**Background**

Our robotics research centre studies walking, balance and light handling. We need an electric bipedal humanoid robot with two arms and simple grippers. Our own workshop will build it, for us and for partner laboratories. Researchers must be able to open, repair and alter every joint themselves.

**Goals**

- Walk on level indoor floors, and stand on one foot with a load in both hands.
- Carry 2 kg in each hand, at a reach of at least 650 mm from the shoulder.
- Take objects up to 75 mm wide from tables 600 mm high.
- Catch a stumble with a quick step: at least 400 degrees a second at the knee.
- Work untethered for 1.5 hours at an average of 450 W.
- Measure the force under each foot.
- See the object ahead and the floor before the feet.

**Constraints**

- About 10 robots a year.
- Parts and bought components: at most €80,000 a robot.
- At most 1.65 m tall when standing upright, for the hook height of our gantry.
- At most 75 kg.
- 48 V supply, to suit our chargers.
- Dry indoor air, 10 to 35 °C.
- Emergency stop to ISO 13850, from a button on the robot and by radio. After a stop the robot must come to rest by itself and stay there without power.
- The robot works under a gantry with a two-leg sling, which catches it if all else fails.
- It must carry our stereo cameras: 124 × 29 × 26 mm, with two M4 threads 95 mm apart.

## Design

**What one foot and two full hands ask**

The weight budget is 57 kg, but the steel reducers push my estimate to about 66 kg, so I size the drives for 66 kg plus 4 kg of payload. On one foot, the 60 kg beyond the standing leg has its centre about 131 mm beside that hip: 60 × 9.81 × 0.131 = 77 N m. An ankle with the whole centre of mass 63 mm ahead of it holds 70 × 9.81 × 0.063 = 43 N m. These two cases settle most of the leg.

**No head**

Upright, the robot stands 1,500 mm to the top of the radio receiver. A head of 250 mm on the roof would pass 1.65 m. The cameras go on the chest instead, one looking ahead and one tilted 35° down, with a fisheye camera on a short mast. The torso is a box of 8 mm decks and 6 mm side plates in 6061, with the battery on the lowest deck.

**One drive build in five sizes**

There are 26 axes: six a leg, two in the waist, five an arm and one a gripper. At an assumed €3,000 each, 24 complete actuators would take €72,000 of the €80,000. I buy frameless motors and hollow reducers and make the housings, shafts and end shields. All 24 drives share one construction, with stators of 50, 60, 70, 85 and 115 mm. Legs and waist get cycloidal reducers, which stand the shocks of walking; arms get flat strain wave gears.

**Hips**

Roll and pitch axes cross in one point; yaw stands 55 mm behind it. At 85 % efficiency the 85 mm motor gives 1.4 × 81 × 0.85 = 96 N m in roll, against 77. A 50:1 reducer would give 60 and fail. Yaw carries no weight about its upright axis, so 21:1 and 25 N m serve. Pitch gives 3.4 × 23 × 0.85 = 66 N m, which holds the 60 kg above one hip with its centre up to 112 mm ahead of the axis.

**Knee motor up in the thigh**

A motor on the knee axis would be simpler, but it swings with the leg. At 145.5 mm below the hip instead of 315, its share of the swing inertia falls to 21 %. A toothed belt of 26 to 48 teeth follows a 13:1 reducer, 24:1 in all. The motor's 2,000 rpm become 500 degrees a second; 35:1 would leave 343.

In a squat with the thigh level and the shin leaning 35°, the knee stands 198 mm ahead of the ankle. Half of the 64 kg above the knees then asks 314 N × 0.198 m = 62 N m of the rated 67, to be tested since the mass is estimated. The peak of 150 N m pulls the belt with 150 / 0.0611 = 2.45 kN, under its 3 kN if preload leaves the slack side below 0.55. A matched pair of 50 × 65 mm bearings carries the joint.

**Shared motors at ankles and waist**

One 60 mm motor on the ankle pitch axis would give 0.6 × 75 × 0.85 = 38 N m, short of 43. Two motors beside the knee drive the foot through cranks and rods, and share both axes. At the best lever angles they give 2 × 38 × 56/66 = 64 N m in pitch; I count on about 60. With no load in pitch, roll is rated at 26 N m, which holds the full weight 38 mm off the foot's middle.

The waist works the same way. Bending forward with the payload asks an estimated 88 N m, still to be tested; one 70 mm drive gives 62, and two on rods are rated at 104. In roll, one loaded arm held out sideways asks 5 × 9.81 × 0.57 + 2 × 9.81 × 0.96 = 47 N m of 74, before the other arm balances part of it.

**Arms and hands**

With the arm straight out, 2 kg at 695 mm asks 13.6 N m of the shoulder. An allowance of 5 kg for the arm, centred at 300 mm, adds 14.7. The sum is 28 N m, and the reducer bears 34 on average. The elbow is rated at 11 N m: the payload takes 6.5, and the rest holds a forearm and hand of 2.5 kg centred at 180 mm. The twist axis has the same drive and, with the elbow bent, the same load. The wrist's 8 N m hold 2 kg up to 8 / (2 × 9.81) = 0.41 m beside its axis.

In the hand, a servo turns a crank in a fork, at least 3.1:1. Geared knuckles move both fingers on parallel links of 57 mm, which open 85 mm. The rated 4.2 N m press each pad with 4.2 / 0.057 / 2 = 37 N, so 2 kg holds from a friction of 0.27.

**Rest without power**

Cutting power at once would drop a standing robot. Brakes on 24 joints, at about 0.4 kg each, would use up more than the 9 kg of mass reserve and cost money. Instead, a stop tells the motion computer to squat on to the end stops of ankles, knees, hips and waist, at 36, 142, 122 and 47 degrees. A safety relay removes power 1.5 s later. I estimate the centre of mass there at 23 to 63 mm ahead of the ankles, well inside the shoe, so the weight itself holds the squat. Polyurethane buffers take the landing at knees and waist.

**Supply and cables**

The task needs 675 Wh. A 48 V, 15 Ah pack would hold 720 when new, but only 576 once it has aged to 80 % of its capacity. I take 20 Ah, which then still holds 20 × 48 × 0.8 = 768 Wh. Its 52 cells of 21.7 × 70 mm stand in six rows of up to ten, 217 × 130 mm, and so fit a case of 240 × 140 × 92 mm on the lowest deck. Power and a CAN pair run from driver to driver through the hollow joints, with bores of 19 mm at the hips and 11 mm in the arms. A tube that turns with each output keeps the cable off the fast shaft. Two fans cool the torso.

**Parts for ten robots a year**

No mould or die pays at this number. Most structural pieces are milled or turned from solid: 7075 for shins and yokes, 6061 for pelvis and thighs. Pockets therefore have round corners and open toward the cutter. Flat panels are laser-cut 5052. Covers are powder-printed PA12, mostly 2 mm thick. A moulded sole would need its own tool, so the feet wear bought size 44 running shoes over a milled plate, with four load cells under each ankle bracket.

**Assembly and service**

Each drive is built and tested on the bench. Pelvis, waist joint and the hips' yaw and roll drives come first. Each leg is then bolted on through the open corner of its hip elbow. Torso frame, waist drives, battery and electronics follow, then the arms, and the torso's hood, chest and back last. A shin comes off its knee hub by five screws from the inboard side; a hand comes off by four.

**Check against the brief**

Two remedies below are still missing from the model that follows: the stop button's colours and the sling's shock absorber, without which the robot must not be released.

- One-foot stance with load: met on paper with a fairly straight leg. Hip roll has 96 N m against 77, the ankle about 60 (45 on tiptoe) against 43. That leaves roll about 7 N m (1 on tiptoe), or 11 mm off the foot's middle. The knee's 67 N m hold the 67 kg above it only while their centre stays within 102 mm of its axis. Walking is to be tested.
- 2 kg a hand: to be tested. With the arm straight out and a wide object, the shoulder needs 28 of 34 N m if the arm keeps to the 5 kg allowed, but the elbow needs 10.9 of 11. A thin object lies up to 17 mm farther out and asks 11.2 of the elbow, so the forearm and hand must stay under 2.3 kg.
- Reach (650 mm): met, 695 mm to the middle of a wide grasp and 726 mm to the closed fingertips.
- Object width (75 mm): met, 85 mm.
- Table at 600 mm: with knees at 80° and waist at 45°, the grasp reaches about 440 mm ahead of the shoulder. Balance there is to be tested.
- Knee speed: 480 degrees a second rated; to be tested under load.
- Running time: 2.1 h on paper with a new pack, 1.7 h with one aged to 80 %; to be tested.
- Foot force and sight: provided; calibration is to be tested. Whether the floor camera, aimed 1.9 m ahead, sees the next step or must tilt more is to be worked out.
- Height (at most 1,650 mm): met, 1,500 mm.
- Mass: about 66 kg estimated; to be weighed.
- 48 V: met by the pack. The chargers must stop at 54.6 V and suit its 5 A socket, which the centre has to confirm.
- Air at 35 °C: to be tested. I estimate the small drivers' transistors at 134 °C in 45 °C inside air, against a limit of 150.
- Emergency stop and unpowered rest: missed until the stop button, black in the model, is red on yellow as ISO 13850 asks; all else is to be tested. If the battery, main fuse or motion computer fails first, the motors only slow the fall and the robot can topple. The gantry covers that only once its sling has the absorber.
- Sling: missed until it has a shock absorber. Two M12 swivel eyes stand at the back of the roof, so the robot hangs with a lean. A sideways fall can hang everything on one eye. An M8 eye would be rated for only about 100 kg on a slant; these take 300 kg in any direction. They are bolted through the top deck with nuts, and the hood lifts off over them. An eye bears its rating only if its ring can turn into line with the pull, so the hood leaves each 54 mm ring a room 58 mm wide, open to the back. Their rating is for a steady pull, not for a jerk, so the absorber must keep the catch under 300 × 9.81 = 2.9 kN. Whether the eye posts, the top deck and its M4 edge screws bear that has yet to be calculated. The absorber's force and stretch have to be worked out, with the slack that the squat needs, then proven with a 79 kg dummy (the 75 kg allowed and the payload) before the robot first walks; it takes up height under the hook.
- Cameras: met, each held by two M4 screws 95 mm apart.
- Opening and repair: drives and covers come off by screws, encoder rings with hot air; to be tried at every joint.
- Cost: not costed; quotes must show the €80,000 before release. The shared drive build, printed covers, bought shoes and missing brakes serve it.

I accept some limits. The elbow stops at 105° and the shoulder roll at 85°. Waist roll is only ±15°, because the waist pods would land on the hip drives. In some corners of several axes links can touch. That stays open until they are mapped and barred in the controller.

design.py (build123d, millimetres) builds the pieces and their assembly, and ends with product, the parts list, where each made piece names the folder of its shop programs. Part 1 of 5:

FILE: design.py
"""Headless biped humanoid: six axes a leg, two in the waist, five an arm, and two grippers."""

import math
from collections import defaultdict, namedtuple
from contextlib import contextmanager
from functools import cache

from build123d import *


# ---------------------------------------------------------------- skeleton
HIP_X = 112                   # hip centre from the middle
YAW_Y = 55                    # hip yaw axis behind the hip centre
THIGH = 315
SHIN = 345
SHIN_X = 33                   # the shin's middle plane, outboard of the hip centre
ANKLE_DROP = 27               # ankle roll axis under the pitch axis
ANKLE_Z = 122                 # ankle roll axis over the floor
WAIST = (0, -10, 273)         # waist pivot from the middle of the hips
SHOULDER = (268, 17, 278)     # shoulder centre from the waist pivot
UPPER_ARM = 365
FOREARM = 180                 # elbow to the wrist flange

LEFT, RIGHT = 1, -1
SIDES = {LEFT: "left", RIGHT: "right"}
HIP_ROLL, HIP_PITCH, KNEE = 3.5, 15, 35
ArmPose = namedtuple("ArmPose", "pitch roll twist elbow wrist grip")
ARM_POSE = {LEFT: ArmPose(6, 13, 12, 52, -62, 44), RIGHT: ArmPose(6, 12, -6, 77, -45, 44)}
RANGES = {
    "hip yaw": (-35, 35), "hip roll": (-16, 30), "hip pitch": (-25, 120), "knee": (0, 140),
    "ankle pitch": (-45, 35), "ankle roll": (-35, 30), "waist pitch": (-5, 45),
    "waist roll": (-15, 15),  # any further and the waist pods land on the hip yaw drives
    "shoulder pitch": (-45, 150), "shoulder roll": (-5, 85), "arm twist": (-90, 90), "elbow": (0, 105),
    "wrist": (-150, 150), "grip": (0, 48),
}

# ---------------------------------------------------------------- fasteners and fits
Thread = namedtuple("Thread", "pitch core clear head counterbore key button")
METRIC = {
    2: Thread(0.4, 1.6, 2.4, 3.8, 4.4, 1.5, 3.5), 2.5: Thread(0.45, 2.05, 2.9, 4.5, 5.5, 2, 4.7),
    3: Thread(0.5, 2.5, 3.4, 5.5, 6.5, 2.5, 5.7), 4: Thread(0.7, 3.3, 4.5, 7, 7.5, 3, 7.6),
    5: Thread(0.8, 4.2, 5.5, 8.5, 9.5, 4, 9.5), 6: Thread(1, 5, 6.6, 10, 11, 5, 10.5),
    8: Thread(1.25, 6.8, 9, 13, 14, 6, 14),
}
SCREW_LENGTHS = (4, 5, 6, 8, 10, 12, 14, 16, 20, 25, 30, 35, 40, 45, 50, 55, 60, 65)
LEAD = 0.5                    # lead-in chamfer
PLAY = 0.04                   # off the diameter of a pilot or a glued seat
BEARING_FIT = 0.01            # on the diameter of a journal, k5
PRESS = 0.04                  # on the diameter of a part pressed into a reamed seat
KNURL, RUBBER_FIT = 0.08, 0.2 # on the diameter of a knurl, and of rubber in its hole
SPIGOT = 2.5                  # length of a pilot
DOWEL, DOWEL_OUT = 5, 3.5     # clocking pin of each output flange

# ---------------------------------------------------------------- end stops
OVERRUN = 2                   # degrees from the end of a range to its stop
Pin = namedtuple("Pin", "d length")
ARM_PIN, HIP_PIN, BUFFER_PIN, WAIST_PIN, WAIST_ROLL_PIN = Pin(6, 10), Pin(8, 14), Pin(8, 18), Pin(10, 80), Pin(10, 70)
WAIST_ROLL_SEAT = 9.97        # a press-fit reamer, for the hardened pin
STOP_CLEAR = 0.5              # round a stop pin in its groove
BUFFER_D, BUFFER_H, WAIST_BUFFER_D = 12, 10, 16  # polyurethane sleeves on the pins

# ---------------------------------------------------------------- drives: z runs from the output face into the motor
Bearing = namedtuple("Bearing", "name bore outer width split")
Kit = namedtuple("Kit", "name driver bearing cable_bore board board_pcd screw lead_pcd lead_hole lead_step socket_r seal_d seal_w strip dog")
SMALL = Kit("small", "small", Bearing("6803", 17, 26, 5, 19.9), 11, 56, 44, 2.5, 44, 3.8, 14, 21, 23, 3, 0.3, 5)
LARGE = Kit("large", "large", Bearing("6805", 25, 37, 7, 28.8), 19, 80, 70, 3, 70, 4.8, 11, 35, 33, 4, 0.4, 8)
WIDE = LARGE._replace(driver="wide", board=102, lead_pcd=92, lead_step=9)        # the phase leads rise straight from the winding of the 115 mm motor
Size = namedtuple("Size", "stator stator_bore stator_len rotor_len rotor_bore outer ring wall gear pilot output case_pcd case_m out_pcd out_m recess kit")
S50 = Size(50, 31, 16, 9, 22, 62, 49, 6, 16, 44, 40, 54, 3, 31.5, 5, 20, SMALL)      # flange ISO 9409-1-31.5-4-M5
S60 = Size(60, 36, 19, 12, 25, 72, 61, 6, 17, 54, 50, 64, 3, 40, 6, 25, SMALL)       # flange ISO 9409-1-40-4-M6
S70 = Size(70, 43, 22, 13, 30, 82, 64, 8, 20, 60, 54, 75, 4, 40, 6, 25, SMALL)       # flange ISO 9409-1-40-4-M6
S85 = Size(85, 53, 27, 15, 40, 100, 82, 8, 24, 76, 72, 91, 5, 56, 8, 32, LARGE)
S115 = Size(115, 81, 27, 15, 68, 128, 96, 8, 24, 90, 86, 104, 5, 56, 8, 32, WIDE)
S115_PULLEY = S115._replace(out_pcd=34, out_m=6, recess=24)
Motor = namedtuple("Motor", "rated peak rpm stator_grams rotor_grams")
MOTORS = {50: Motor(0.3, 0.9, 6000, 62, 24), 60: Motor(0.6, 1.8, 5000, 115, 42), 70: Motor(0.74, 2.3, 4000, 165, 60),
          85: Motor(1.4, 4.5, 3300, 300, 95), 115: Motor(3.4, 9.5, 2000, 520, 150)}
Gear = namedtuple("Gear", "name kind size ratio")
CYCLOIDAL_13 = Gear("Knee reducer", "cycloidal", S115_PULLEY, -13)               # each has one stage: an eccentric and two discs
CYCLOIDAL_23 = Gear("Pitch reducer", "cycloidal", S115, -23)
CYCLOIDAL_21 = Gear("Yaw reducer", "cycloidal", S85, -21)
CYCLOIDAL_81 = Gear("Roll reducer", "cycloidal", S85, -81)
CYCLOIDAL_99 = Gear("Waist reducer", "cycloidal", S70, -99)
CYCLOIDAL_75 = Gear("Ankle reducer", "cycloidal", S60, -75)
WAVE_20 = Gear("Shoulder reducer", "strain wave", S60, -100)                     # flat size 20: 28 N m rated, 34 on average, 57 peak
WAVE_17 = Gear("Arm reducer", "strain wave", S50, -100)                          # flat size 17: 16 N m rated, 37 peak
WAVE_17_FAST = Gear("Wrist reducer", "strain wave", S50, -80)
STEEL_DENSITY = 0.00785       # grams in a cubic millimetre: the reducers weigh what their steel does
CASE_LUG, FLANGE_WEB, FLANGE_WALL = 11, 6, 3.5   # thin-section reducers: the widest lug of a case, and the dished output flange
DOG_L, DOG_ROOM = 5, 0.15     # two dogs of the reducer's input slide into a slot across the rotor shaft, which is so much over their nominal width
LINK_GAP = 1                  # between a link on the output face and the wall that carries the drive
BEARING_LIP, WAVE_SPRING, SHIELD, ENCODER_ROOM, BOARD = 1.5, 1, 3, 6, 1.6
MOTOR_WEB = 2                 # of an end shield, and round the lugs of the 115 mm housing
PRELOAD = 0.5                 # by which a wave spring is squeezed
TUBE_WALL, TUBE_STOP = 0.5, 6                    # of the cable tube, and its shoulder in the output flange
SHAFT_END, TUBE_END = 1.4, 5                     # behind the end shield; the aluminium hub of an encoder ring is bonded on up to its lip
TUBE_HUB, TUBE_BUSH = 1, 0.5                     # walls of the output ring's hub, and of the bush that carries it in the driver board
OUTPUT_TRACK, ROTOR_TRACK, TRACK_W = 6.5, 15.5, 3.5      # diameters of the encoder rings, over that of the board's hole
LEAD_BUSH = 0.9               # wall of the bush round a phase lead
GAP_PAD, GAP_PAD_RELIEF = 7, (19.5, 22)          # soft silicone gap filler of 6 W/mK under a small driver's bridge, and its cut-out for the gate drivers
GAP_PAD_CLEAR, GAP_PAD_NOTCH = 1.5, 5.2          # from the rotor's encoder ring, and round the bushes of the phase leads
BOARD_POST, SOCKET_TURN = 8, 120                 # a driver board's first socket opens outward, its second toward the cable tube
BRANCH_SOCKETS = [(1, 30), (1, -30)]             # on the wide board, for the ankle drives
HIP_COVER_D, HIP_COVER_Z, STANDOFF, PLUG_H = 106, (47, 109), 20, 4.6
SNOUT_R, SNOUT_W, SNOUT_SLIT = 66, 25, 9         # on the back of a hip drive cover, over the plug; the slit passes the cable
GROMMET_HOLE = {8: 18, 5: 12, 4: 8, 3: 8}        # by the diameter of the cable; its plugs pass the hole
COVER_WALL, COVER_FOOT, LIGHTENING = 2, 3, 16

# ---------------------------------------------------------------- pelvis and waist, from the middle of the hips
PELVIS_Z, PELVIS_RIM, PELVIS_TOP = 85, 103, 171
PELVIS_FRONT, PELVIS_BACK, PELVIS_FACE, PELVIS_END_R = -44, 88, 57, 58
PELVIS_RIDGE, PELVIS_FOOT, PELVIS_BEVEL = 45, 137, 7
PELVIS_WALL, PELVIS_ROOF = 4, 10
PELVIS_FLAT, PELVIS_FLAT_TURN = 53, -20          # on each end, where the thigh passes at full roll
PELVIS_RELIEF, PELVIS_RELIEF_TURN = 45.5, -30    # a bevel under that flat, between two screws of the yaw drive, where the pitch stop passes
BELLY_SCREWS = [(x, y) for x in (-28, 28) for y in (PELVIS_FRONT + 3, PELVIS_BACK - 3)]
IMU_Y, IMU_SCREWS = 26, [(-20, 0), (20, 0)]
IMU_CABLE = (0, 76)
NECK_D, NECK_H, PEDESTAL_D, PEDESTAL_H, PEDESTAL_PCD, PEDESTAL_PILOT = 54, 29, 76, 46, 40, 26
YOKE_BASE, YOKE_HALF, EAR, EAR_R, CROSS_HALF, CROSS_H = 12, 39, 10, 19, 28, 26
UPPER_YOKE_SCREWS = [(x, y) for x in (-29, 29) for y in (-20, 20)]
ANCHOR_Y, ANCHOR_H, ANCHOR_HALF, ANCHOR_WEB, ANCHOR_FOOT = 52, 31, 27, 18, (40, 7)
ANCHOR_SCREWS = [(x, y) for x in (-19, 19) for y in (-14.5, 14.5)]
WAIST_STOP_R, WAIST_HORN = 36, 32                # the pitch stop under the cross, and the horns that meet it
WAIST_ROLL_HORNS, WAIST_ROLL_OVERRUN = 46, 0.5   # width over the horns of the roll stop above the cross, which is met before the pods land
BROW_HOLE, BROW_HOLE_Z = 5.5, 38                 # in the front of the upper yoke
PIVOT_RING_D, PIVOT_RING_SCREWS = 36, (27, 6)
WAIST_DRIVE = (90, 0, 11)                        # output face, from the waist pivot
WAIST_BRACKET_R, WAIST_FOOT_X, WAIST_FOOT, WAIST_COVE = 45, 42, 8, 3             # its foot lies under the base plate, up to the yoke
WAIST_BRACKET_SCREWS = [(x, y) for x in (50, 80) for y in (-33, 0, 33)]
Crank = namedtuple("Crank", "name size radius thick post post_d root seat")      # post: where the rod end's ball seats; root: its fillet; seat: under the screws
WAIST_CRANK = Crank("Waist crank", S70, 60, 10, -31, 18, 2, 6.5)
UPPER_CRANK = Crank("Upper ankle crank", S60, 66, 13, 41, 22, 4, 5.5)
LOWER_CRANK = Crank("Lower ankle crank", S60, 66, 9, 4, 18, 2, 5.5)
RODS = {"Waist rod": 84, "Long ankle rod": 372, "Short ankle rod": 293}          # ball to ball
RodEnd = namedtuple("RodEnd", "name ball half eye")              # half: from the middle of the ball to its seat
PLAIN_END, HEEL_END = RodEnd("Rod end", 22, 13, 28), RodEnd("Heel rod end", 24, 15.5, 30)        # they tilt 38 and 42 degrees; on the roll stop the heel asks under 40
BALL_NECK, EYE_W, ROD_END, ROD_START, ROD_D = 11, 8, 38, 24, 12
BALL_FOOT, WAIST_BITE, ANKLE_BITE = 17, 14, 9    # where a ball seats, and the thread that its screw takes
PIVOT, BUSH_D, BUSH_L, BUSH_FLANGE, THRUST = 10, 12, 9, 18, 1    # flanged plain bush, ISO 3547
PIVOT_THREAD = 13                                # length of the M8 on a shoulder screw, ISO 7379
ROD_BORE, END_PLAY = 6, 0.1

# ---------------------------------------------------------------- hip and shoulder elbows: x along the tube, z to the roll drive
Mitre = namedtuple("Mitre", "r long short saddle reach slot long_floor floor long_size short_size")
HIP_MITRE = Mitre(46, 87, 50, 39, 53, 40, 14, 7, S115, S85)
SHOULDER_MITRE = Mitre(39, 70, 42, 31, 32, 32, 7, 7, S60, S60)
CAP, CAP_SCREW_AT = 2, 0.58
YAW_RING_R, YAW_RING_W, YAW_DISC = 57, 16, 16
YAW_LUG_W, YAW_LUG_R = 24, 50                    # behind the yaw disc, between two buffers
ROLL_TURN = 30                                   # of the roll drive, so that the stop pin stands between two screws
PITCH_STOP_R, PITCH_STOP_D, PITCH_STOP_T = 44, 12, 8             # a finger on the thigh, in a groove of the hip elbow
PITCH_STOP_SCREWS = [(53, -12), (53, 12)]

# ---------------------------------------------------------------- leg: x down the link, y backward, z outboard of the hip centre
THIGH_TOP_R, THIGH_END_R, THIGH_CREASE, THIGH_FRONT, THIGH_BACK, KNEE_CREASE = 70, 68, 148, -90, 76, (322, -72)
THIGH_IN, THIGH_OUT, THIGH_RAMP, THIGH_WALL = 68, 133, (54, 82), 3
THIGH_BEVEL, RAMP_BLEND = 8, 5                   # round the top of the inboard face, and at the foot of its ramp
KNEE_FLOOR, KNEE_FLOOR_FROM = 5, 242             # the floor is thicker under the knee bearings
COVER_BAND, COVER_TOP, COVER_BEVEL, COVER_RIDGE, COVER_TIPS = 163, 193, 22, (100, 165), (184, 146)
THIGH_COVER_SCREWS = [(52, -71), (132, -81), (164, -82), (255, -73), (52, 66), (132, 69), (164, 69), (255, 65)]
LINER, LINER_CLEAR, LINER_SCREWS = 1, 90, [(105, -66), (105, 56), (228, -66), (228, 56)]
BELT_PITCH, BELT_W, BELT_BACK, BELT_Z, PITCH_LINE = 8, 21, 2.4, 76.5, 0.69       # 8M, polyurethane with carbon cord
DRIVE_TEETH, KNEE_TEETH = 26, 48
GROOVE_R, GROOVE_DEPTH, GROOVE_MOUTH, TOOTH_TIP_R = 2.6, 3.4, 7.2, 0.9           # ISO 13050 H8M
KNEE_DRIVE = (145.5, -8, 98)                     # output face; suits a belt 640 long
SLOT_SCREWS, TENSION_SCREWS = [(80, -56), (80, 50)], [(210, -62), (210, 54)]
KNEE_PLATE_SCREWS = SLOT_SCREWS + TENSION_SCREWS
BELT_TAKE_UP, ECCENTRIC_D, ECCENTRIC_HEAD, WASHER = 4, 14, 6, 1.6                # two eccentrics push the motor plate along its slots
KNEE_BEARING = Bearing("71810", 50, 65, 7, 56)
KNEE_SEAT, KNEE_BOSS_D, RETAINER_PCD, RETAINER = (70, 96), 80, 73, 3
KNEE_WEB, KNEE_PCD, KNEE_BORE, KNEE_BITE = (106, 111), 37, 22, 13
KNEE_DOWELS, KNEE_DOWEL_DEPTH = 3, 12            # reamed through pulley and hub together
KNEE_SHIM, NIP = 3, 0.4                          # between the bearings and the pulley; the boss ends short of its ring
KNEE_RIM, KNEE_STOP_R, KNEE_VANE = (108, 113), 46.5, 10          # inside the knee pulley two vanes meet the buffers on a lug of the thigh
KNEE_BUFFER, KNEE_BUFFER_TURN = (12, 20, 32), 28                 # across, along and up the channel, and from the middle of the lug
ANKLE_DRIVES = {"upper": (-30, 30), "lower": (44, 16)}
SHIN_IN, SHIN_OUT, HUB_PLATE, SHIN_DRUM_R, SHIN_W = -6, 62, 5, 58, 50
HUB_SCREWS = [(-45, -23), (46, -28), (-15, -48), (20, -46), (11, 43)]           # from the inboard side, so that the shin comes off its hub
HUB_BOSS_D, HUB_BOSS_H, HUB_SCREW_SEAT = 9, 6, 1                 # the first two bosses fit as dowels
SHIN_SCALLOPS = [(-29, -35), (3, -46), (31, -34), (-46, -5)]     # between the hub's screws
SHIN_POCKETS = [(88, 140, -29), (143, 192, -24.5), (195, 234, -21), (237, 272, -18), (275, 312, -14.5)]     # from, to, floor
SHIN_GROMMET, FOOT_GROMMET = (297, 4), (-32, 80)                 # they grip the foot cable on each side of its slack
TONGUE_W, TONGUE_R, TONGUE_L = 31, 15, 26
ANKLE_HALF, ANKLE_LEN, FORK_FLOOR = 33, 40, 17
ANKLE_OVERRUN, SPUR = 1, (10, 5)                 # two spurs of the tongue land on the floor of the fork
ROLL_SHELF, ROLL_SHELF_DROP, ROLL_LAND = (28, 52, 7), 14, 10     # the flanks of the cross land on a shelf between the foot's lugs

# ---------------------------------------------------------------- foot: x forward from under the ankle, z from the floor
HEEL_LEVER, HEEL_POST, FOOT_LUG = 56, 20, 14
SOLE_Z, SOLE_PLATE, CELL_D, CELL_H, FOOT_BASE = 28, 5, 22, 16, 7
CELL_X, CELL_Y = (-30, 100), 17                                                  # under the heel and the ball
CELLS = [(x, y) for x in CELL_X for y in (-CELL_Y, CELL_Y)]
SOLE_RIB, SOLE_RIB_H, SPINE_TOP = (-40, 170, -5, 5), 13, 74
AMPLIFIER_AT, AMPLIFIER_SCREWS = (35, 22), [(-17, 0), (17, 0)]
FILLER_X, FILLER_SCREWS = (114, 180), [(140, -18), (140, 18)]
SOLE_PLAN = [(-86, 0), (-72, 33), (-28, 46), (40, 48), (115, 57), (168, 50), (202, 27), (214, 0)]
SHOE_ROWS = [(-80, 12, 84), (-69, 30, 102), (-38, 41, 104), (5, 43, 102), (48, 44, 104), (88, 49, 84), (130, 52, 64), (168, 45, 55), (194, 29, 47), (206, 12, 38)]
EYELETS, EYELET_Y, BOW_X = (54, 68, 82, 96, 110), 19, 60
SHOE_TONGUE, SHOE_TONGUE_X = (-22, 22, 95, 113), (45, 52)
OUTSOLE, TOE_SPRING, TOE_CAP_X = 4, (145, 14), 168

# ---------------------------------------------------------------- torso, from the waist pivot
TORSO_HALF, SIDE_PLATE, TORSO_BACK = 179, 6, 152
FRAME_HALF = TORSO_HALF - SIDE_PLATE
Deck = namedtuple("Deck", "z thick front screws")                # screws: y of those through the side plates
BASE_DECK = Deck(56, 8, -50, (-36, 50, 138))
SHELF_DECK = Deck(201, 8, -73, (-56, 50, 138))
TOP_DECK = Deck(327, 8, -38, (-28, 70, 138))
PANEL, BACK_PANEL, PANEL_FOLDS, PANEL_Z = 1.5, 1, (70, 195), (52, 213)
PANEL_SCREWS = [-130, -78, -26, 26, 78, 130]
PANEL_ROWS = [PANEL_SCREWS, PANEL_SCREWS + [-167, 167]]          # in the base plate, and in the shelf
BACK_SCREWS = [-110, 110]
PANEL_PADS = [(x, s) for x in (-160, 160) for s in (18, 108)]
CHEST_Y, CHEST_TOP, CHEST_TOP_HALF, CHEST_FACET, COVER_BLEND = -76, 372, 135, 108, 6
CHEST_SCREWS = [(x, TOP_DECK.z + TOP_DECK.thick / 2) for x in (-120, 120)] + [(x, 282) for x in (-150, 150)]
SIDE_POCKETS = [(-42, 6, 70, 195), (11, 60, 70, 195), (66, 144, 68, 86), (76, 144, 214, 266), (76, 144, 271, 322)]
LUG = 12
HOOD_SCREWS = [(x, y) for x in (-105, 105) for y in (0, 125)]
EYES, EYE_POST = [(-140, 132), (140, 132)], 20
EYE_M, EYE_COLLAR, EYE_RING, EYE_WIRE, EYE_L, EYE_NUT = 12, 30, 21, 12, 45, 12   # thread, collar, middle radius and wire of the ring, shank, height of the nut
STOP_AT, RADIO_AT, RADIO, RADIO_SCREWS = (-82, 62), (0, -18), (118, 26, 46), [(-40, 0), (40, 0)]
RADIO_CABLE, FAN_CABLE = (-20, -18), (68, 148)
CAMERA, CAMERA_SCREWS = (124, 29, 26), [(-47.5, 0), (47.5, 0)]
CAMERA_SEATS = [(-98, 276, 0), (-88, 249, 35)]   # y, z of the back, and how far it looks down
MAST_HALF, MAST_Z, MAST_SCREWS = 32, (294, 368), [(x, z) for x in (-26, 26) for z in (306, 340)]
MAST_NOSE, MAST_CHEEK, MAST_ROOM = 27, [(-102, 290), (-95, 338, -7), (-72, 357)], -116
FISHEYE_AT, FISHEYE_TILT, FISHEYE_CABLE = (-98, 358), 28, (0, 314)
FAN_AT, FAN, FAN_W, FAN_PITCH = (104, 148), 60, 25, 50
POD_Y, POD_Z, POD_H = (58, 150), (80, 220), 41
POD_SCREWS = [(104, 92), (104, 190)]
WAIST_POD_SCREWS = [(140, -38), (140, 38)]
POD_CAP_D, POD_CAP_H, POD_CAP_SCREWS, POD_HATCH, POD_SEAM = 76, 5, (64, 3), 52, 74      # on the end of a waist pod
POD_CLIP_AT, POD_HALF = (20, 46), 48             # a screw for the cable's clip, in the front and the back of a waist pod
MOUNT_D, MOUNT_PCD, MOUNT_PILOT = 100, 89, 78
BATTERY, BATTERY_Y, STRAP_Y, STRAP_X = (240, 140, 92), 42, (5, 80), 136
BATTERY_PAD, STRAP_PAD, STRAP_GAP, STRAP_PAD_X = 1, 3, 2, 102
STOP_CUP = 18
BATTERY_STOPS = [(0, BATTERY_Y + way * ((BATTERY[1] + STOP_CUP) / 2 + 0.5)) for way in (-1, 1)]      # before and behind the pack
SWITCH_AT, CHARGE_AT = (-80, 95), (80, 95)                                       # in the back panel
RESET_AT, DATA_AT = (-105, 306), (105, 306)                                      # in the back panel
PANEL_HOLE, STOP_SEAT = 22.4, 5                                                  # for 22 mm panel fittings, IEC 60947-5-1
COMPUTER, COMPUTERS, COMPUTER_SCREWS = (100, 100, 46), [(-58, 8), (58, 8)], [(0, -56), (0, 56)]
CONTACTORS, CONTACTOR_SCREWS = [(-128, 108), (128, 108)], [(0, -26), (0, 26)]
RELAY, RELAY_AT, RELAY_SCREWS = (84, 100, 22.5), (53.5, 88), [(0, -56), (0, 56)]         # under the hood
RESISTOR, RESISTOR_AT, RESISTOR_SCREWS = (16, 50, 16), (-157, 102), [(0, -31), (0, 31)]  # the base plate is its heat sink
POWER_BOARD, POWER_AT, POWER_POST = (170, 76), (0, 112), 8
POWER_SCREWS = [(x, y) for x in (-80, 0, 80) for y in (-33, 33)]
POWER_SOCKETS = {"leg": (52, 28), "waist": (64, 5), "coil": (79, -2), "fan": (76, -18), "arm": (50, -30), "computer": (26, -31), "contactor": (14, 6)}   # on both sides
SINGLE_SOCKETS = {"battery": (44, -6), "bus": (-44, -7), "brake": (-10, 26), "relay": (13, -33), "link": (0, 21), "precharge": (29, 15)}
TRUNK_HOLES, WAIST_HOLES, SENSOR_HOLE = [(-30, 132), (30, 132)], [(-164, 18), (164, 18)], (12, 132)      # cable ways in the base plate
BASE_GROMMETS = {8: TRUNK_HOLES, 5: WAIST_HOLES, 3: [SENSOR_HOLE]}

# ---------------------------------------------------------------- arm: distances down from the shoulder centre
YOKE_R, YOKE_DEPTH, YOKE_RIM, SHELF_AT, SHELF_HALF = 50, 16, 6, (50, 58), 41
ROLL_COVER_Z, ROLL_COVER_SCREWS = 88, [(-44, 0), (30, -34), (30, 34)]
ROLL_COVER_SILLS = [(23, 180), (53, -80), (53, 80)]              # from what height, and which way, each screw's well is open
TWIST_AT, COLLAR_END, SLEEVE_END, BEAM_END = 84, 108, 192, 300
ARM_D, SLEEVE_BORE, SLEEVE_FLOOR, LAP, FLAT_START = 82, 75, 8, 12, 140
BEAM_W, BEAM_TOP, BEAM_WAIST, BEAM_SLOT, BEAM_SCREWS = 24, 33, 27, 3, (-24, -13, 13, 24)
ARM_COVER_SCREWS = [(214, -25), (291, -14), (214, 25), (291, 14)]
ARM_COVER_SILL = 14                                              # from this height the wells of the upper screws are open to the side
ELBOW_R, ELBOW_HALF, ELBOW_WALL = 38, 35, 3
ELBOW_LID_SCREWS = [(24.5, -24.5), (24.5, 24.5), (-36, -29), (-36, 29)]
CHEEK, CHEEK_FLOOR, CHEEK_CAP_D, CHEEK_CAP_PCD = 15, 6, 70, 62
GUSSET, BRACKET_END, WRIST_D, WRIST_BORE = (52, 92), 102, 76, 70
CHEEK_HOLES, CHEEK_HOLE_D, CHEEK_HOLE_FROM = [(y, -CHEEK / 2) for y in (-29, 29)], 10, 40

# ---------------------------------------------------------------- gripper: z from the wrist flange, x the way it opens
KNUCKLE_AT, LINK_AT, FINGER_LINK, LINK_T, FINGER_PIN = (18, 58), (8, 82), 57, 14, 4
GEAR_MODULE, GEAR_TEETH, GEAR_W, BACKLASH = 2, 18, 7, 0.15
FINGER_W, FINGER_L, PAD, TOE_IN = 24, 42, (3, 22, 28), 1         # the tips lean in by as many degrees as the pins' play lets them splay
PALM_HALF, PALM_TOP, FINGER_SLOT = 35, 90, 14.6
COUPLING_D, COUPLING_H, COUPLING_WEB, COUPLING_SCREW_Z = 66, 12, 6, 7.5          # the hand comes off it by four radial screws
COIL_ROOM_D, COIL_ROOM_TOP, COIL_R, KNOCK_OUT = 44, 22, 19, 2.5
SERVO, SERVO_AXIS, HORN_PCD = (28, 46, 23), 13, 14
SERVO_DROP, GRIP_THROW, GRIP_CRANK_D, GRIP_PIN, GRIP_PRONG = 18, 8.5, 24, 6, 5.5      # a crank in a fork of the driven knuckle, 3.1:1 or more
GRIP_COUPLING, GRIP_PEG, GRIP_PEG_PCD = (20, 3.5, 1.5), 4, 15         # on the horn; its two pegs give the crank torque and take no side load
GRIP_WEBS = (3.7, 6.7), (14.3, 18.3)                             # of the crank, from the horn
GRIP_NEAR, GRIP_FAR = Bearing("6901", 12, 24, 6, 16), Bearing("698", 8, 19, 6, 11.5)
GRIP_BEARINGS = {GRIP_NEAR: 19, GRIP_FAR: 33}                    # in the palm, from the horn
SERVO_AT = (KNUCKLE_AT[0], KNUCKLE_AT[1] - SERVO_DROP)
SERVO_SOCKET, HORN, SCREW_SLEEVE = (-9, 32), 2.5, 6
PALM_LID_SCREWS = [(-21, 31), (-21, 49)]


# ================================================================ sketches
def ring(pcd, count, start=0, at=(0, 0)):
    """Points evenly spaced on a circle."""
    turns = [math.radians(start + k * 360 / count) for k in range(count)]
    return [(at[0] + pcd / 2 * math.cos(t), at[1] + pcd / 2 * math.sin(t)) for t in turns]


def shifted(points, by):
    return [(x + by[0], y + by[1]) for x, y in points]


def disc(d, *points):
    with BuildSketch() as sketch:
        with Locations(*(points or [(0, 0)])):
            Circle(d / 2)
    return sketch.sketch


def rect(x0, x1, y0, y1, r=0):
    with BuildSketch() as sketch:
        with Locations(((x0 + x1) / 2, (y0 + y1) / 2)):
            Rectangle(abs(x1 - x0), abs(y1 - y0))
        if r:
            fillet(sketch.vertices(), r)
    return sketch.sketch


def centred(w, h, r=0, at=(0, 0)):
    return rect(at[0] - w / 2, at[0] + w / 2, at[1] - h / 2, at[1] + h / 2, r)


def wrap(*stations):
    """The outline of a band laid anticlockwise round corners (x, y) and circles (x, y, r); a negative r is a hollow."""
    spots = [(Vector(s[0], s[1]), s[2] if len(s) > 2 else 0) for s in stations]
    pairs = list(zip(spots, spots[1:] + spots[:1]))
    normals = [math.atan2((b - a).Y, (b - a).X) - math.acos((ra - rb) / (b - a).length) for (a, ra), (b, rb) in pairs]

    def on(centre, r, turn):
        return centre + Vector(math.cos(turn), math.sin(turn)) * r

    with BuildSketch() as sketch:
        with BuildLine():
            for k, ((a, ra), (b, rb)) in enumerate(pairs):
                if ra:
                    sweep = (normals[k] - normals[k - 1]) % math.copysign(math.tau, ra)
                    ThreePointArc(*(on(a, ra, normals[k - 1] + sweep * f) for f in (0, 0.5, 1)))
                Line(on(a, ra, normals[k]), on(b, rb, normals[k]))
        make_face()
    return sketch.sketch


def slot(a, b, width):
    return wrap((*a, width / 2), (*b, width / 2))


def polar(r, turn):
    return ring(2 * r, 1, turn)[0]


def arc_slot(r, start, sweep, width):
    with BuildSketch() as sketch:
        with BuildLine(mode=Mode.PRIVATE):
            middle = CenterArc((0, 0), r, start, sweep)
        SlotArc(middle, width)
    return sketch.sketch


def merged(*faces, less=(), within=None):
    with BuildSketch() as sketch:
        for face in faces:
            add(face)
        for face in less:
            add(face, mode=Mode.SUBTRACT)
        if within:
            add(within, mode=Mode.INTERSECT)
    return sketch.sketch


def blended(sketch, r):
    """The outline with its hollow corners rounded; with a negative r its pointed ones, as a cutter leaves a pocket."""
    outline = max(sketch.faces(), key=lambda f: f.area).outer_wire()
    return Face(outline.offset_2d(r).offset_2d(-r))


def folded(points, t):
    """The section of a sheet along its middle line, bent at an inside radius of one thickness."""
    spots = [Vector(p) for p in points]
    ways = [(b - a).normalized() for a, b in zip(spots, spots[1:])]
    lefts = [Vector(-w.Y, w.X) for w in ways]
    there, back = [], []
    for k, corner in enumerate(spots[1:-1]):
        turn = math.copysign(1, ways[k].cross(ways[k + 1]).Z)
        centre = corner + (lefts[k] + lefts[k + 1]) * (turn * 1.5 * t / (1 + lefts[k].dot(lefts[k + 1])))
        there.append((centre.X, centre.Y, 2 * t if turn > 0 else -t))
        back.insert(0, (centre.X, centre.Y, -t if turn > 0 else 2 * t))
    ends = [tuple(spots[k] + lefts[k] * (side * t / 2))[:2] for k, side in ((0, 1), (0, -1), (-1, -1), (-1, 1))]
    return wrap(*ends[:2], *there, *ends[2:], *back)


def polygon(across, sides):
    with BuildSketch() as sketch:
        RegularPolygon(across / 2, sides, major_radius=False, rotation=180 / sides)
    return sketch.sketch


# ================================================================ features of the part being built
# "on" is a plane, or the axis that the feature runs along: "z" with a sketch in (x, y), "x" in (y, z), "y" in (x, z).
def plane_of(on):
    """The sketch plane, and whether its normal runs with the axis or against it."""
    return {"z": (Plane.XY, 1), "x": (Plane.YZ, 1), "y": (Plane.XZ, -1)}[on] if isinstance(on, str) else (on, 1)


def pad(sketch, a, b, on="z", mode=Mode.ADD):
    plane, sense = plane_of(on)
    extrude((plane.offset(sense * min(a, b)) * sketch).faces(), abs(b - a), dir=plane.z_dir * sense, mode=mode)


def pocket(sketch, a, b, on="z"):
    pad(sketch, a, b, on, Mode.SUBTRACT)


def trim(sketch, on="z"):
    pad(sketch, -500, 500, on, Mode.INTERSECT)


def facet(point, normal, inset=0):
    """Cuts off what lies beyond a plane."""
    split(bisect_by=Plane(point, z_dir=normal).offset(-inset), keep=Keep.BOTTOM)


def turned(*profile, on="z", at=(0, 0), mode=Mode.ADD):
    """Revolves corners (diameter, z); a third number chamfers that corner."""
    plane, sense = plane_of(on)
    corners, points = [Vector(p[0] / 2, sense * p[1]) for p in profile], []
    for k, (p, corner) in enumerate(zip(profile, corners)):
        beside = (corners[k - 1], corners[(k + 1) % len(corners)])
        points += [corner + (q - corner).normalized() * p[2] for q in beside] if len(p) > 2 else [corner]
    origin = plane.from_local_coords(at)
    section = Plane(origin, x_dir=plane.x_dir, z_dir=-plane.y_dir) * wrap(*((p.X, p.Y) for p in points))
    revolve(section.faces(), Axis(origin, plane.z_dir), mode=mode)


def holes(points, d, a, b, on="z"):
    pocket(disc(d, *points), a, b, on)


def bore(d, mouth, floor, on="z", at=(0, 0)):
    """A seat with a lead-in."""
    inward = math.copysign(LEAD, floor - mouth)
    turned((0, mouth), (d + 2 * LEAD, mouth), (d, mouth + inward), (d, floor), (0, floor), on=on, at=at, mode=Mode.SUBTRACT)


def spigot(d, root, tip, on="z", at=(0, 0)):
    """A pilot for a bore of d, with a lead-in."""
    turned((0, root), (d - PLAY, root), (d - PLAY, tip, LEAD), (0, tip), on=on, at=at)


def tapped(points, m, face, inward, on="z", bite=None):
    """Blind threads for screws that enter by bite, two diameters if not given."""
    thread = METRIC[m]
    depth = math.ceil(2 * ((bite or 2 * m) + 1.5 * thread.pitch)) / 2
    holes(points, m, face, face + inward * depth, on)
    holes(points, thread.core, face, face + inward * (depth + 2 * thread.pitch), on)


def counterbored(points, m, face, seat, far, on="z"):
    holes(points, METRIC[m].clear, face, far, on)
    if seat != face:
        holes(points, METRIC[m].counterbore, face, seat, on)


def open_well(at, m, sill, turn, top):
    """Opens a counterbore to the side, where a sloping wall would run out to a feather edge."""
    width = METRIC[m].counterbore
    pocket(slot(at, ring(4 * width, 1, turn, at)[0], width), sill, top)


def countersunk(points, m, face, far):
    head, clear = 2.24 * m, METRIC[m].clear
    cone = face + math.copysign((head - clear) / 2, far - face)
    for point in points:
        turned((0, face), (head, face), (clear, cone), (clear, far), (0, far), at=point, mode=Mode.SUBTRACT)


def case_screws(size):
    return ring(size.case_pcd, 6, 30)


def output_screws(size):
    return ring(size.out_pcd, 4, 45)


def case_seat(size):
    """Where the heads of a drive's case screws bear, sunk in the wall."""
    return LINK_GAP + size.case_m + 0.2


def drive_seat(size, on=Plane.XY):
    """Pilot bore and screw holes in the wall that carries a drive; on is the drive's output face."""
    bore(size.pilot, LINK_GAP + size.wall, LINK_GAP, on)
    counterbored(case_screws(size), size.case_m, LINK_GAP, case_seat(size), LINK_GAP + size.wall, on)


def output_flange(size, thick, on=Plane.XY, sink=0, dowels=(0,), cable=True):
    """Pilot, dowel hole, screw holes and cable way of a link that sits on a drive's output face."""
    spigot(size.recess, 0, SPIGOT, on)
    counterbored(output_screws(size), size.out_m, -thick, sink - thick, 0, on)
    holes([ring(size.out_pcd, 1, turn)[0] for turn in dowels], DOWEL, 0, -thick if thick < 7 else -DOWEL_OUT - 1, on)
    if cable:
        holes([(0, 0)], size.kit.cable_bore + 2, SPIGOT, -thick, on)


def half_swing(axis, overrun=OVERRUN):
    """Half of the angle between the two stops of an axis."""
    return (RANGES[axis][1] - RANGES[axis][0]) / 2 + overrun


def mid_range(axis):
    return sum(RANGES[axis]) / 2


def stop_seats(size, pin, *turns):
    """Reamed holes between a drive's case screws; the pin is pressed in flush with the back of the wall."""
    holes([polar(size.case_pcd / 2, turn) for turn in turns], pin.d, LINK_GAP, LINK_GAP + size.wall)


def stop_groove(axis, r, d, depth, middle, on=Plane.XY):
    """The arc that a stop of d runs in, in the face of a link; its ends are the stops."""
    half = half_swing(axis) - math.degrees(STOP_CLEAR / r)
    pocket(arc_slot(r, middle - half, 2 * half, d + 2 * STOP_CLEAR), -depth - STOP_CLEAR, 0, on)


def pin_groove(axis, size, pin, middle, on=Plane.XY):
    stop_groove(axis, size.case_pcd / 2, pin.d, pin.length - size.wall - LINK_GAP, middle, on)


def radial(count, z, start=0, on=Plane.XY):
    """Planes on the axis at z that look outward, evenly spaced."""
    return [Plane(on.from_local_coords((0, 0, z)), x_dir=on.z_dir, z_dir=on.x_dir * x + on.y_dir * y) for x, y in ring(2, count, start)]


def flat_piece(outline, thick, *cutouts):
    with BuildPart() as piece:
        pad(merged(outline, less=cutouts), 0, thick)
    return piece.part


def sleeve(inner, outer, z0, z1):
    with BuildPart() as piece:
        turned((inner, z0), (outer, z0), (outer, z1), (inner, z1))
    return piece.part


def other_hand(part):
    with BuildPart() as piece:
        mirror(part, Plane.XZ)
    return piece.part


# ================================================================ standard parts
def make_screw(m, length):
    """ISO 4762."""
    with BuildPart() as screw:
        turned((0, -length), (m, -length, 0.12 * m), (m, 0), (METRIC[m].head, 0), (METRIC[m].head, m, 0.1 * m), (0, m))
        pocket(polygon(METRIC[m].key, 6), 0.45 * m, m)
    return screw.part


def make_button_screw(m, length):
    """ISO 7380."""
    head = METRIC[m].button
    with BuildPart() as screw:
        turned((0, -length), (m, -length, 0.12 * m), (m, 0), (head, 0), (head, 0.1 * m), (0.8 * head, 0.36 * m), (0.45 * head, 0.55 * m), (0, 0.55 * m))
        pocket(polygon(0.63 * m, 6), 0.2 * m, m)
    return screw.part


def make_countersunk_screw(m, length):
    """ISO 10642."""
    with BuildPart() as screw:
        turned((0, -length), (m, -length, 0.1 * m), (m, -0.62 * m), (2.24 * m, 0), (0, 0))
        pocket(polygon(0.63 * m, 6), -0.44 * m, 0)
    return screw.part


def make_shoulder_screw(length):
    """ISO 7379, shoulder 10, thread M8."""
    shoulder = PIVOT - 0.03
    with BuildPart() as screw:
        turned((0, -length - PIVOT_THREAD), (8, -length - PIVOT_THREAD, 0.8), (8, -length), (shoulder, -length, 0.3), (shoulder, 0), (16, 0), (16, 7, 0.6), (0, 7))
        pocket(polygon(5, 6), 3, 7)
    return screw.part


def make_lock_nut():
    """ISO 4035 M8."""
    return flat_piece(polygon(13, 6), 4, disc(8))


def make_insert():
    return sleeve(3, 4, -4, 0)


def ball_track(bearing, play=0):
    """The row of balls, drawn as a ridge on the inner ring."""
    middle, half, land = bearing.width / 2, bearing.width / 4, bearing.split + play
    return [(land, middle - half), (land + half, middle - half / 2), (land + half, middle + half / 2), (land, middle + half)]


def make_inner_ring(bearing):
    with BuildPart() as race:
        turned((bearing.bore, 0), (bearing.split, 0), *ball_track(bearing), (bearing.split, bearing.width), (bearing.bore, bearing.width))
    return race.part


def make_outer_ring(bearing):
    with BuildPart() as race:
        turned((bearing.split + 0.1, 0), (bearing.outer, 0, 0.3), (bearing.outer, bearing.width, 0.3), (bearing.split + 0.1, bearing.width),
               *reversed(ball_track(bearing, 0.1)))
    return race.part


def make_pivot_bush():
    """Its flange stands on z = 0 and takes the thrust."""
    with BuildPart() as bush:
        turned((PIVOT + 0.01, THRUST - BUSH_L), (BUSH_D + PRESS, THRUST - BUSH_L, LEAD), (BUSH_D + PRESS, 0), (BUSH_FLANGE, 0), (BUSH_FLANGE, THRUST), (PIVOT + 0.01, THRUST, LEAD))
    return bush.part


def make_buffer(pin, d, length):
    return sleeve(pin.d - RUBBER_FIT, d, 0, length)


def make_rod_end(kind):
    """The eye of a wide-angle rod end; its shank runs along x."""
    with BuildPart() as eye:
        pad(disc(kind.eye), -EYE_W / 2 - 0.1, EYE_W / 2 + 0.1)
        turned((0, 0), (8, 0), (8, ROD_END, 0.8), (0, ROD_END), on="x")
        Sphere(kind.ball / 2 + 0.04, mode=Mode.SUBTRACT)
    return eye.part


def make_rod_end_ball(kind):
    half = kind.half
    with BuildPart() as ball:
        Sphere(kind.ball / 2)
        turned((0, -half), (BALL_FOOT, -half), (BALL_FOOT, 0.7 - half), (BALL_NECK, 3 - half), (BALL_NECK, half), (0, half))
        holes([(0, 0)], 8.05, -half, half)
    return ball.part


# ================================================================ drives
Stack = namedtuple("Stack", "mount race nose motor floor stator rotor rear rim back board")


def stack(size):
    """Where the parts of a drive begin, measured from its output face."""
    width, mount = size.kit.bearing.width, LINK_GAP + size.wall
    motor = mount + size.gear
    floor = motor + BEARING_LIP + width
    stator = floor + 1
    rim = stator + size.stator_len + 2.5
    back = rim + SHIELD
    return Stack(mount, 2 * size.out_m + 2, motor + 1 - size.kit.seal_w, motor, floor, stator, stator + (size.stator_len - size.rotor_len) / 2,
                 back - BEARING_LIP - WAVE_SPRING - width, rim, back, back + ENCODER_ROOM)


def shield_screws(size):
    return ring((size.stator + size.outer) / 2, 3, 60)


def board_screws(kit):
    return ring(kit.board_pcd, 3, 60)


def ribbed(size):
    """The thin wall round a stator, with a rib for each screw of the end shield."""
    return blended(merged(disc(size.stator + 5), *(slot((0, 0), tip, size.kit.screw + 4.5) for tip in ring(size.outer + 12, 3, 60))), 5.5)


def lugged(size):
    """The ring gear of a reducer, with a lug for each case screw."""
    width = min(size.outer - size.case_pcd, CASE_LUG)
    return blended(merged(disc(size.ring), *(slot((0, 0), at, width) for at in case_screws(size))), 2)


def dish(size):
    """The diameters of the recess in an end shield, between its bearing boss and its pilot."""
    return size.kit.bearing.outer + 4, size.stator - 3


def relief(size):
    """The diameters of the groove that lightens the floor of a motor housing."""
    return size.kit.bearing.outer + 5, size.pilot - 5


def lightening(inner, outer):
    """Holes in a web between two diameters."""
    pcd = (inner + outer) / 2
    return ring(pcd, 2 * round(pcd / 13))


def phase_leads(kit):
    return [ring(kit.lead_pcd, 1, k * kit.lead_step)[0] for k in (-1, 0, 1)]


def tube_d(kit):
    return kit.cable_bore + 2 * TUBE_WALL


def hub_d(kit):
    return tube_d(kit) + 2 * TUBE_HUB


def board_bore(kit):
    return hub_d(kit) + 2 * TUBE_BUSH


@cache
def make_reducer_case(size):
    """Ring gear and the outer race of the crossed roller bearing."""
    z, inside = stack(size), size.output + 0.1
    with BuildPart() as case:
        turned((inside, z.mount - 3), (size.pilot - PLAY, z.mount - 3, LEAD), (size.pilot - PLAY, z.mount), (size.outer + 1, z.mount),
               (size.outer + 1, z.motor), (size.pilot, z.motor), (size.pilot, z.nose - 0.2), (inside, z.nose - 0.2),
               (inside, z.race - 0.95), (inside + 4, z.race - 0.95), (inside + 4, z.mount + 0.95), (inside, z.mount + 0.95))
        trim(lugged(size))
        holes(case_screws(size), METRIC[size.case_m].clear, z.mount, z.motor)
    return case.part


@cache
def make_reducer_output(size):
    """The inner race and the flange, dished behind between the bosses of its threads."""
    z, tube, way = stack(size), tube_d(size.kit) + PLAY, size.kit.cable_bore
    with BuildPart() as flange:
        turned((size.recess, 0, LEAD), (size.output, 0), (size.output, z.mount + 1), (size.output + 4, z.mount + 1), (size.output + 4, z.race - 1),
               (size.output, z.race - 1), (size.output, z.race), (tube, z.race, LEAD), (tube, TUBE_STOP), (way, TUBE_STOP), (way, SPIGOT + 0.5, LEAD), (size.recess, SPIGOT + 0.5))
        if size is not S50:
            bosses = [slot(at, (2 * at[0], 2 * at[1]), size.out_m + 5) for at in output_screws(size)]
            pocket(merged(disc(size.output - 2 * FLANGE_WALL), less=[disc(tube + 4), *bosses]), FLANGE_WEB, z.race)
        holes(output_screws(size), size.out_m, 0, 2 * size.out_m + 1)
        spigot(DOWEL, 0, -DOWEL_OUT, at=(size.out_pcd / 2, 0))
    return flange.part


@cache
def make_reducer_input(size):
    """Eccentric and discs, or wave generator. It slides on to the rotor shaft, which drives it by two dogs."""
    z, kit = stack(size), size.kit
    inner, outer, start, end = kit.bearing.bore - 1, size.output - 1, z.race + 0.5, z.nose - 0.5
    with BuildPart() as gear:
        turned((inner, start), (outer, start), (outer, end), (inner, end))
        holes(ring((inner + outer) / 2, 8), (outer - inner) // 3.6, start, end)
        pad(merged(disc(inner + 1), less=[disc(kit.cable_bore + 2)], within=centred(outer, kit.dog - PLAY)), start, start + DOG_L)
    return gear.part


def make_motor_housing(size):
    z, bearing = stack(size), size.kit.bearing
    lugs = [slot((0, 0), tip, size.case_m + 4) for tip in ring(size.outer + 12, 6, 30)]
    with BuildPart() as housing:
        turned((size.kit.seal_d, z.nose), (size.pilot - PLAY, z.nose, LEAD), (size.pilot - PLAY, z.motor), (size.outer, z.motor, 0.3),
               (size.outer, z.rim, 0.3), (size.stator, z.rim, LEAD), (size.stator, z.stator), (size.stator - 3, z.stator), (size.stator - 3, z.floor),
               (bearing.outer, z.floor, LEAD), (bearing.outer, z.motor + BEARING_LIP), (size.kit.seal_d, z.motor + BEARING_LIP))
        if size.case_pcd < size.stator:
            pocket(merged(disc(size.outer + 2), less=[ribbed(size)]), z.motor, z.rim)
            pocket(merged(disc(size.outer + 2), less=[blended(lugged(size), 5.5)]), z.motor, z.floor - MOTOR_WEB)
            holes(case_screws(size), size.case_m, z.motor, z.floor)
        else:
            pocket(merged(disc(size.outer + 2), less=[ribbed(size)]), z.stator + 4, z.rim)
            pocket(merged(disc(size.outer + 2), less=[blended(merged(disc(size.stator + 5), *lugs), 5.5)]), z.motor, z.stator + 4)
            tapped(case_screws(size), size.case_m, z.motor, 1, bite=z.floor - z.motor - 0.3)
        tapped(shield_screws(size), size.kit.screw, z.rim, -1)
        if size is not S50:      # lightened from the motor's side only: the wall that is left closes the gear room
            inner, outer = relief(size)
            pocket(merged(disc(outer), less=[disc(inner)]), z.motor, z.floor)
    return housing.part

def make_stator(size):
    z, turns = stack(size), (size.stator_len - size.rotor_len) / 2
    end = z.stator + size.stator_len
    with BuildPart() as stator:
        turned((size.stator_bore + 1, z.stator, 1), (size.stator - PLAY, z.stator, LEAD), (size.stator - PLAY, end - turns), (size.stator - 3, end - turns),
               (size.stator - 3, end, 1), (size.stator_bore + 1, end, 1), (size.stator_bore + 1, end - turns), (size.stator_bore, end - turns),
               (size.stator_bore, z.rotor), (size.stator_bore + 1, z.rotor))
    return stator.part


def make_rotor(size):
    z = stack(size)
    with BuildPart() as rotor:
        turned((size.rotor_bore, z.rotor, LEAD), (size.stator_bore - 1, z.rotor), (size.stator_bore - 1, z.rotor + size.rotor_len), (size.rotor_bore, z.rotor + size.rotor_len))
    return rotor.part


def make_rotor_shaft(size):
    z, bearing = stack(size), size.kit.bearing
    inside, journal, shoulder = size.kit.cable_bore + 2, bearing.bore + BEARING_FIT, bearing.bore + 2
    nose, tail, seat, collar = bearing.bore - 1 - PLAY / 2, bearing.bore - 1 - PLAY, size.rotor_bore - PLAY, size.rotor_bore + 3
    start, end, magnets = z.race + 1, z.back + SHAFT_END, z.rotor + size.rotor_len
    with BuildPart() as shaft:
        turned((inside, start), (nose, start, 0.4), (nose, z.nose - 0.4), (journal, z.nose + 0.2), (journal, z.floor), (shoulder, z.floor),
               (shoulder, z.rotor - 2), (collar, z.rotor - 2), (collar, z.rotor), (seat, z.rotor), (seat, magnets, 0.3), (shoulder, magnets),
               (shoulder, z.rear), (journal, z.rear), (journal, z.rear + bearing.width), (tail, z.rear + bearing.width + 1), (tail, end, 0.3), (inside, end))
        pocket(centred(2 * nose, size.kit.dog + DOG_ROOM), start, start + DOG_L)
        if size is S115:
            holes(lightening(shoulder, size.rotor_bore), LIGHTENING, z.rotor - 2, magnets)
    return shaft.part


def make_end_shield(size):
    z, kit = stack(size), size.kit
    seat, land = kit.bearing.outer, kit.lead_hole + 2.2
    with BuildPart() as shield:
        turned((seat, z.rear, LEAD), (seat + 4, z.rear), (seat + 4, z.rim - 1.5), (size.stator - PLAY, z.rim - 1.5, 0.3), (size.stator - PLAY, z.rim),
               (size.outer, z.rim), (size.outer, z.back, 0.3), (kit.board_pcd + land, z.back), (kit.board_pcd + land, z.board), (kit.board_pcd - land, z.board),
               (kit.board_pcd - land, z.back), (seat - 4, z.back), (seat - 4, z.back - BEARING_LIP), (seat, z.back - BEARING_LIP))
        pocket(merged(disc(size.outer), less=[slot((0, 0), post, BOARD_POST) for post in ring(size.outer, 3, 60)]), z.back, z.board)
        if size is not S50:
            inner, outer = dish(size)
            pocket(merged(disc(outer), less=[disc(inner)]), z.rear, z.back - MOTOR_WEB)
        holes(shield_screws(size), METRIC[kit.screw].clear, z.rim, z.back)
        holes(phase_leads(kit), kit.lead_hole, z.rear, z.back)
        tapped(board_screws(kit), kit.screw, z.board, -1, bite=4.5)
    return shield.part


def make_wave_spring(kit):
    """Four waves, drawn into the bearing by their preload."""
    outer, strip = kit.bearing.outer - 1, kit.strip
    crests = [(k * outer / 3.9, -PRELOAD if k % 2 else WAVE_SPRING - strip) for k in range(-2, 3)]
    with BuildPart() as spring:
        pad(wrap(*crests, *((x, z + strip) for x, z in reversed(crests))), -outer, outer, "y")
        trim(merged(disc(outer), less=[disc(outer - 3)]))
    return spring.part


def make_shaft_seal(kit):
    """Keeps the reducer's grease out of the motor; its lip is drawn into the shaft."""
    lip, seat, w = kit.bearing.bore - 0.5, kit.seal_d + RUBBER_FIT, kit.seal_w
    with BuildPart() as seal:
        turned((lip, 0.6), (lip + 2.1, 0.2), (lip + 3.1, w - 1), (seat - 2, w - 1), (seat - 2, 0), (seat, 0), (seat, w, 0.3), (lip + 1.9, w))
    return seal.part


def grommet(cable_d, hole, length, rim):
    with BuildPart() as bush:
        turned((cable_d, -length), (hole + RUBBER_FIT, -length, 0.3), (hole + RUBBER_FIT, 0), (hole + 2 * rim, 0), (hole + 2 * rim, rim), (cable_d, rim))
    return bush.part


def make_grommet(cable_d):
    """Grips its cable, and so takes the pull off the plug."""
    return grommet(cable_d, GROMMET_HOLE[cable_d], PELVIS_ROOF if cable_d == 3 else BASE_DECK.thick + 0.5, 1.5)


def make_lead_bush(kit):
    return grommet(kit.lead_hole - 2 * LEAD_BUSH, kit.lead_hole, 5, 0.6)


def make_cable_tube(size):
    """Turns with the output: keeps the cable off the rotor shaft and carries the output encoder's ring."""
    return sleeve(size.kit.cable_bore, tube_d(size.kit), TUBE_STOP, stack(size).back + TUBE_END)


def make_rotor_encoder(kit):
    tail, lip = kit.bearing.bore - 1, kit.cable_bore + 2
    inner, outer = (board_bore(kit) + ROTOR_TRACK + way * TRACK_W for way in (-1, 1))
    with BuildPart() as magnet:
        turned((tail, -1.4, 0.3), (tail + 3, -1.4), (tail + 3, 0.5), (outer, 0.5), (outer, 4), (inner, 4), (inner, 2), (lip, 2), (lip, SHAFT_END), (tail, SHAFT_END))
    return magnet.part


def make_output_encoder(kit):
    """Its hub is the cable tube's rear journal, and its lip covers the tube's sawn end."""
    grip, hub, rim, top = tube_d(kit) + PLAY, hub_d(kit) - PLAY, board_bore(kit) + OUTPUT_TRACK + TRACK_W, ENCODER_ROOM + BOARD
    with BuildPart() as magnet:
        turned((grip, 2.5, 0.3), (rim, 2.5), (rim, 4), (hub, 4), (hub, top, 0.3), (kit.cable_bore, top, LEAD), (kit.cable_bore, TUBE_END), (grip, TUBE_END))
    return magnet.part


def make_tube_bush(kit):
    """Centres the output encoder's ring under its chip; its flange lies under the driver board."""
    seat, flange = board_bore(kit) + PRESS, board_bore(kit) + 2
    with BuildPart() as bush:
        turned((hub_d(kit), -1.4, 0.3), (flange, -1.4), (flange, 0), (seat, 0), (seat, BOARD, 0.2), (hub_d(kit), BOARD))
    return bush.part


def make_driver_board(kit):
    return flat_piece(disc(kit.board), BOARD, disc(board_bore(kit)), disc(kit.screw + 0.2, *board_screws(kit)))


def make_thermal_pad():
    """Leads the heat of the bridge into the end shield, and is drawn into the board by its squeeze. The phase leads keep it from creeping inward."""
    inner = board_bore(SMALL) + ROTOR_TRACK + TRACK_W + 2 * GAP_PAD_CLEAR
    above, _, below = ((3 * x, 3 * y) for x, y in board_screws(SMALL))
    between_posts = merged(wrap((0, 0), below, above), less=[slot((0, 0), end, BOARD_POST + 1) for end in (above, below)])
    notch = wrap((0, 0), *((*at, GAP_PAD_NOTCH / 2) for at in phase_leads(SMALL)))
    reach, width = GAP_PAD_RELIEF
    return flat_piece(merged(disc(SMALL.board), within=between_posts), GAP_PAD, disc(inner), notch, centred(2 * reach, width))


def make_standoff():
    with BuildPart() as post:
        pad(polygon(5.5, 6), 0, STANDOFF)
        turned((0, -8), (3, -8, 0.4), (3, 0), (0, 0))
        holes([(0, 0)], 3, STANDOFF - 8, STANDOFF)
    return post.part


HIP_CABLE_WAY = radial(1, stack(S85).board + BOARD + PLUG_H, SOCKET_TURN)[0].offset(SNOUT_R)


def make_hip_drive_cover():
    """Its snout is open at the skirt, so that the cover drops over the plugged-in cable."""
    foot, (skirt, top) = stack(S85).back + STANDOFF, HIP_COVER_Z
    inside, level = HIP_COVER_D - 2 * COVER_WALL, HIP_CABLE_WAY.origin.Z

    def arch(width):
        return wrap((skirt - level, width / 2), (skirt - level, -width / 2), (0, 0, width / 2))

    with BuildPart() as cover:
        turned((0, skirt), (HIP_COVER_D, skirt), (HIP_COVER_D, top, 1.5), (0, top))
        pad(arch(SNOUT_W), -SNOUT_R / 2, 0, HIP_CABLE_WAY)
        bore(inside, skirt, top - COVER_WALL)
        pocket(arch(SNOUT_W - 2 * COVER_WALL), -SNOUT_R / 2, -COVER_FOOT, HIP_CABLE_WAY)
        pocket(merged(arch(SNOUT_SLIT), disc(GROMMET_HOLE[8])), -COVER_FOOT, 0, HIP_CABLE_WAY)
        pad(disc(10, *shield_screws(S85)), foot, top - COVER_WALL)
        counterbored(shield_screws(S85), 3, top, foot + COVER_FOOT, foot)
    return cover.part


# ================================================================ cranks and rods
def make_crank(crank):
    pin = (crank.radius, 0)
    with BuildPart() as lever:
        pad(wrap((0, 0, crank.size.out_pcd / 2 + 7.5), (*pin, crank.post_d / 2 + crank.root + 0.5)), -crank.thick, 0)
        pad(disc(crank.post_d, pin), -crank.thick / 2, crank.post)
        fillet(lever.edges(Select.NEW), crank.root)
        output_flange(crank.size, crank.thick, sink=crank.thick - crank.seat, cable=False)
        if abs(crank.post) > 20:
            tapped([pin], 8, crank.post, -math.copysign(1, crank.post))
        else:
            holes([pin], 8, -crank.thick, crank.post)
    return lever.part


def make_rod(name):
    """A tube between two rod ends, tapped M8."""
    length = RODS[name] - 2 * ROD_START
    with BuildPart() as rod:
        turned((ROD_BORE, 0), (ROD_D, 0), (ROD_D, length), (ROD_BORE, length))
        tapped([(0, 0)], 8, 0, 1)
        tapped([(0, 0)], 8, length, -1)
    return rod.part


# ================================================================ pelvis and waist
YAW_AXES = [(side * HIP_X, YAW_Y) for side in SIDES]
YAW_STOP_TURN = half_swing("hip yaw") + math.degrees(math.asin((YAW_LUG_W + BUFFER_D) / S85.case_pcd))
YAW_STOPS = [ring(S85.case_pcd, 1, 90 + way * YAW_STOP_TURN, at)[0] for at in YAW_AXES for way in (1, -1)]


def pelvis_plan():
    wings = wrap((-PELVIS_FACE, PELVIS_FRONT), (PELVIS_FACE, PELVIS_FRONT), (HIP_X, YAW_Y, PELVIS_END_R), (-HIP_X, YAW_Y, PELVIS_END_R))
    notch = merged(rect(-HIP_X, HIP_X, PELVIS_BACK, 200), less=[disc(2 * PELVIS_END_R, *YAW_AXES)])
    return blended(blended(merged(wings, less=[notch]), 15), -12)
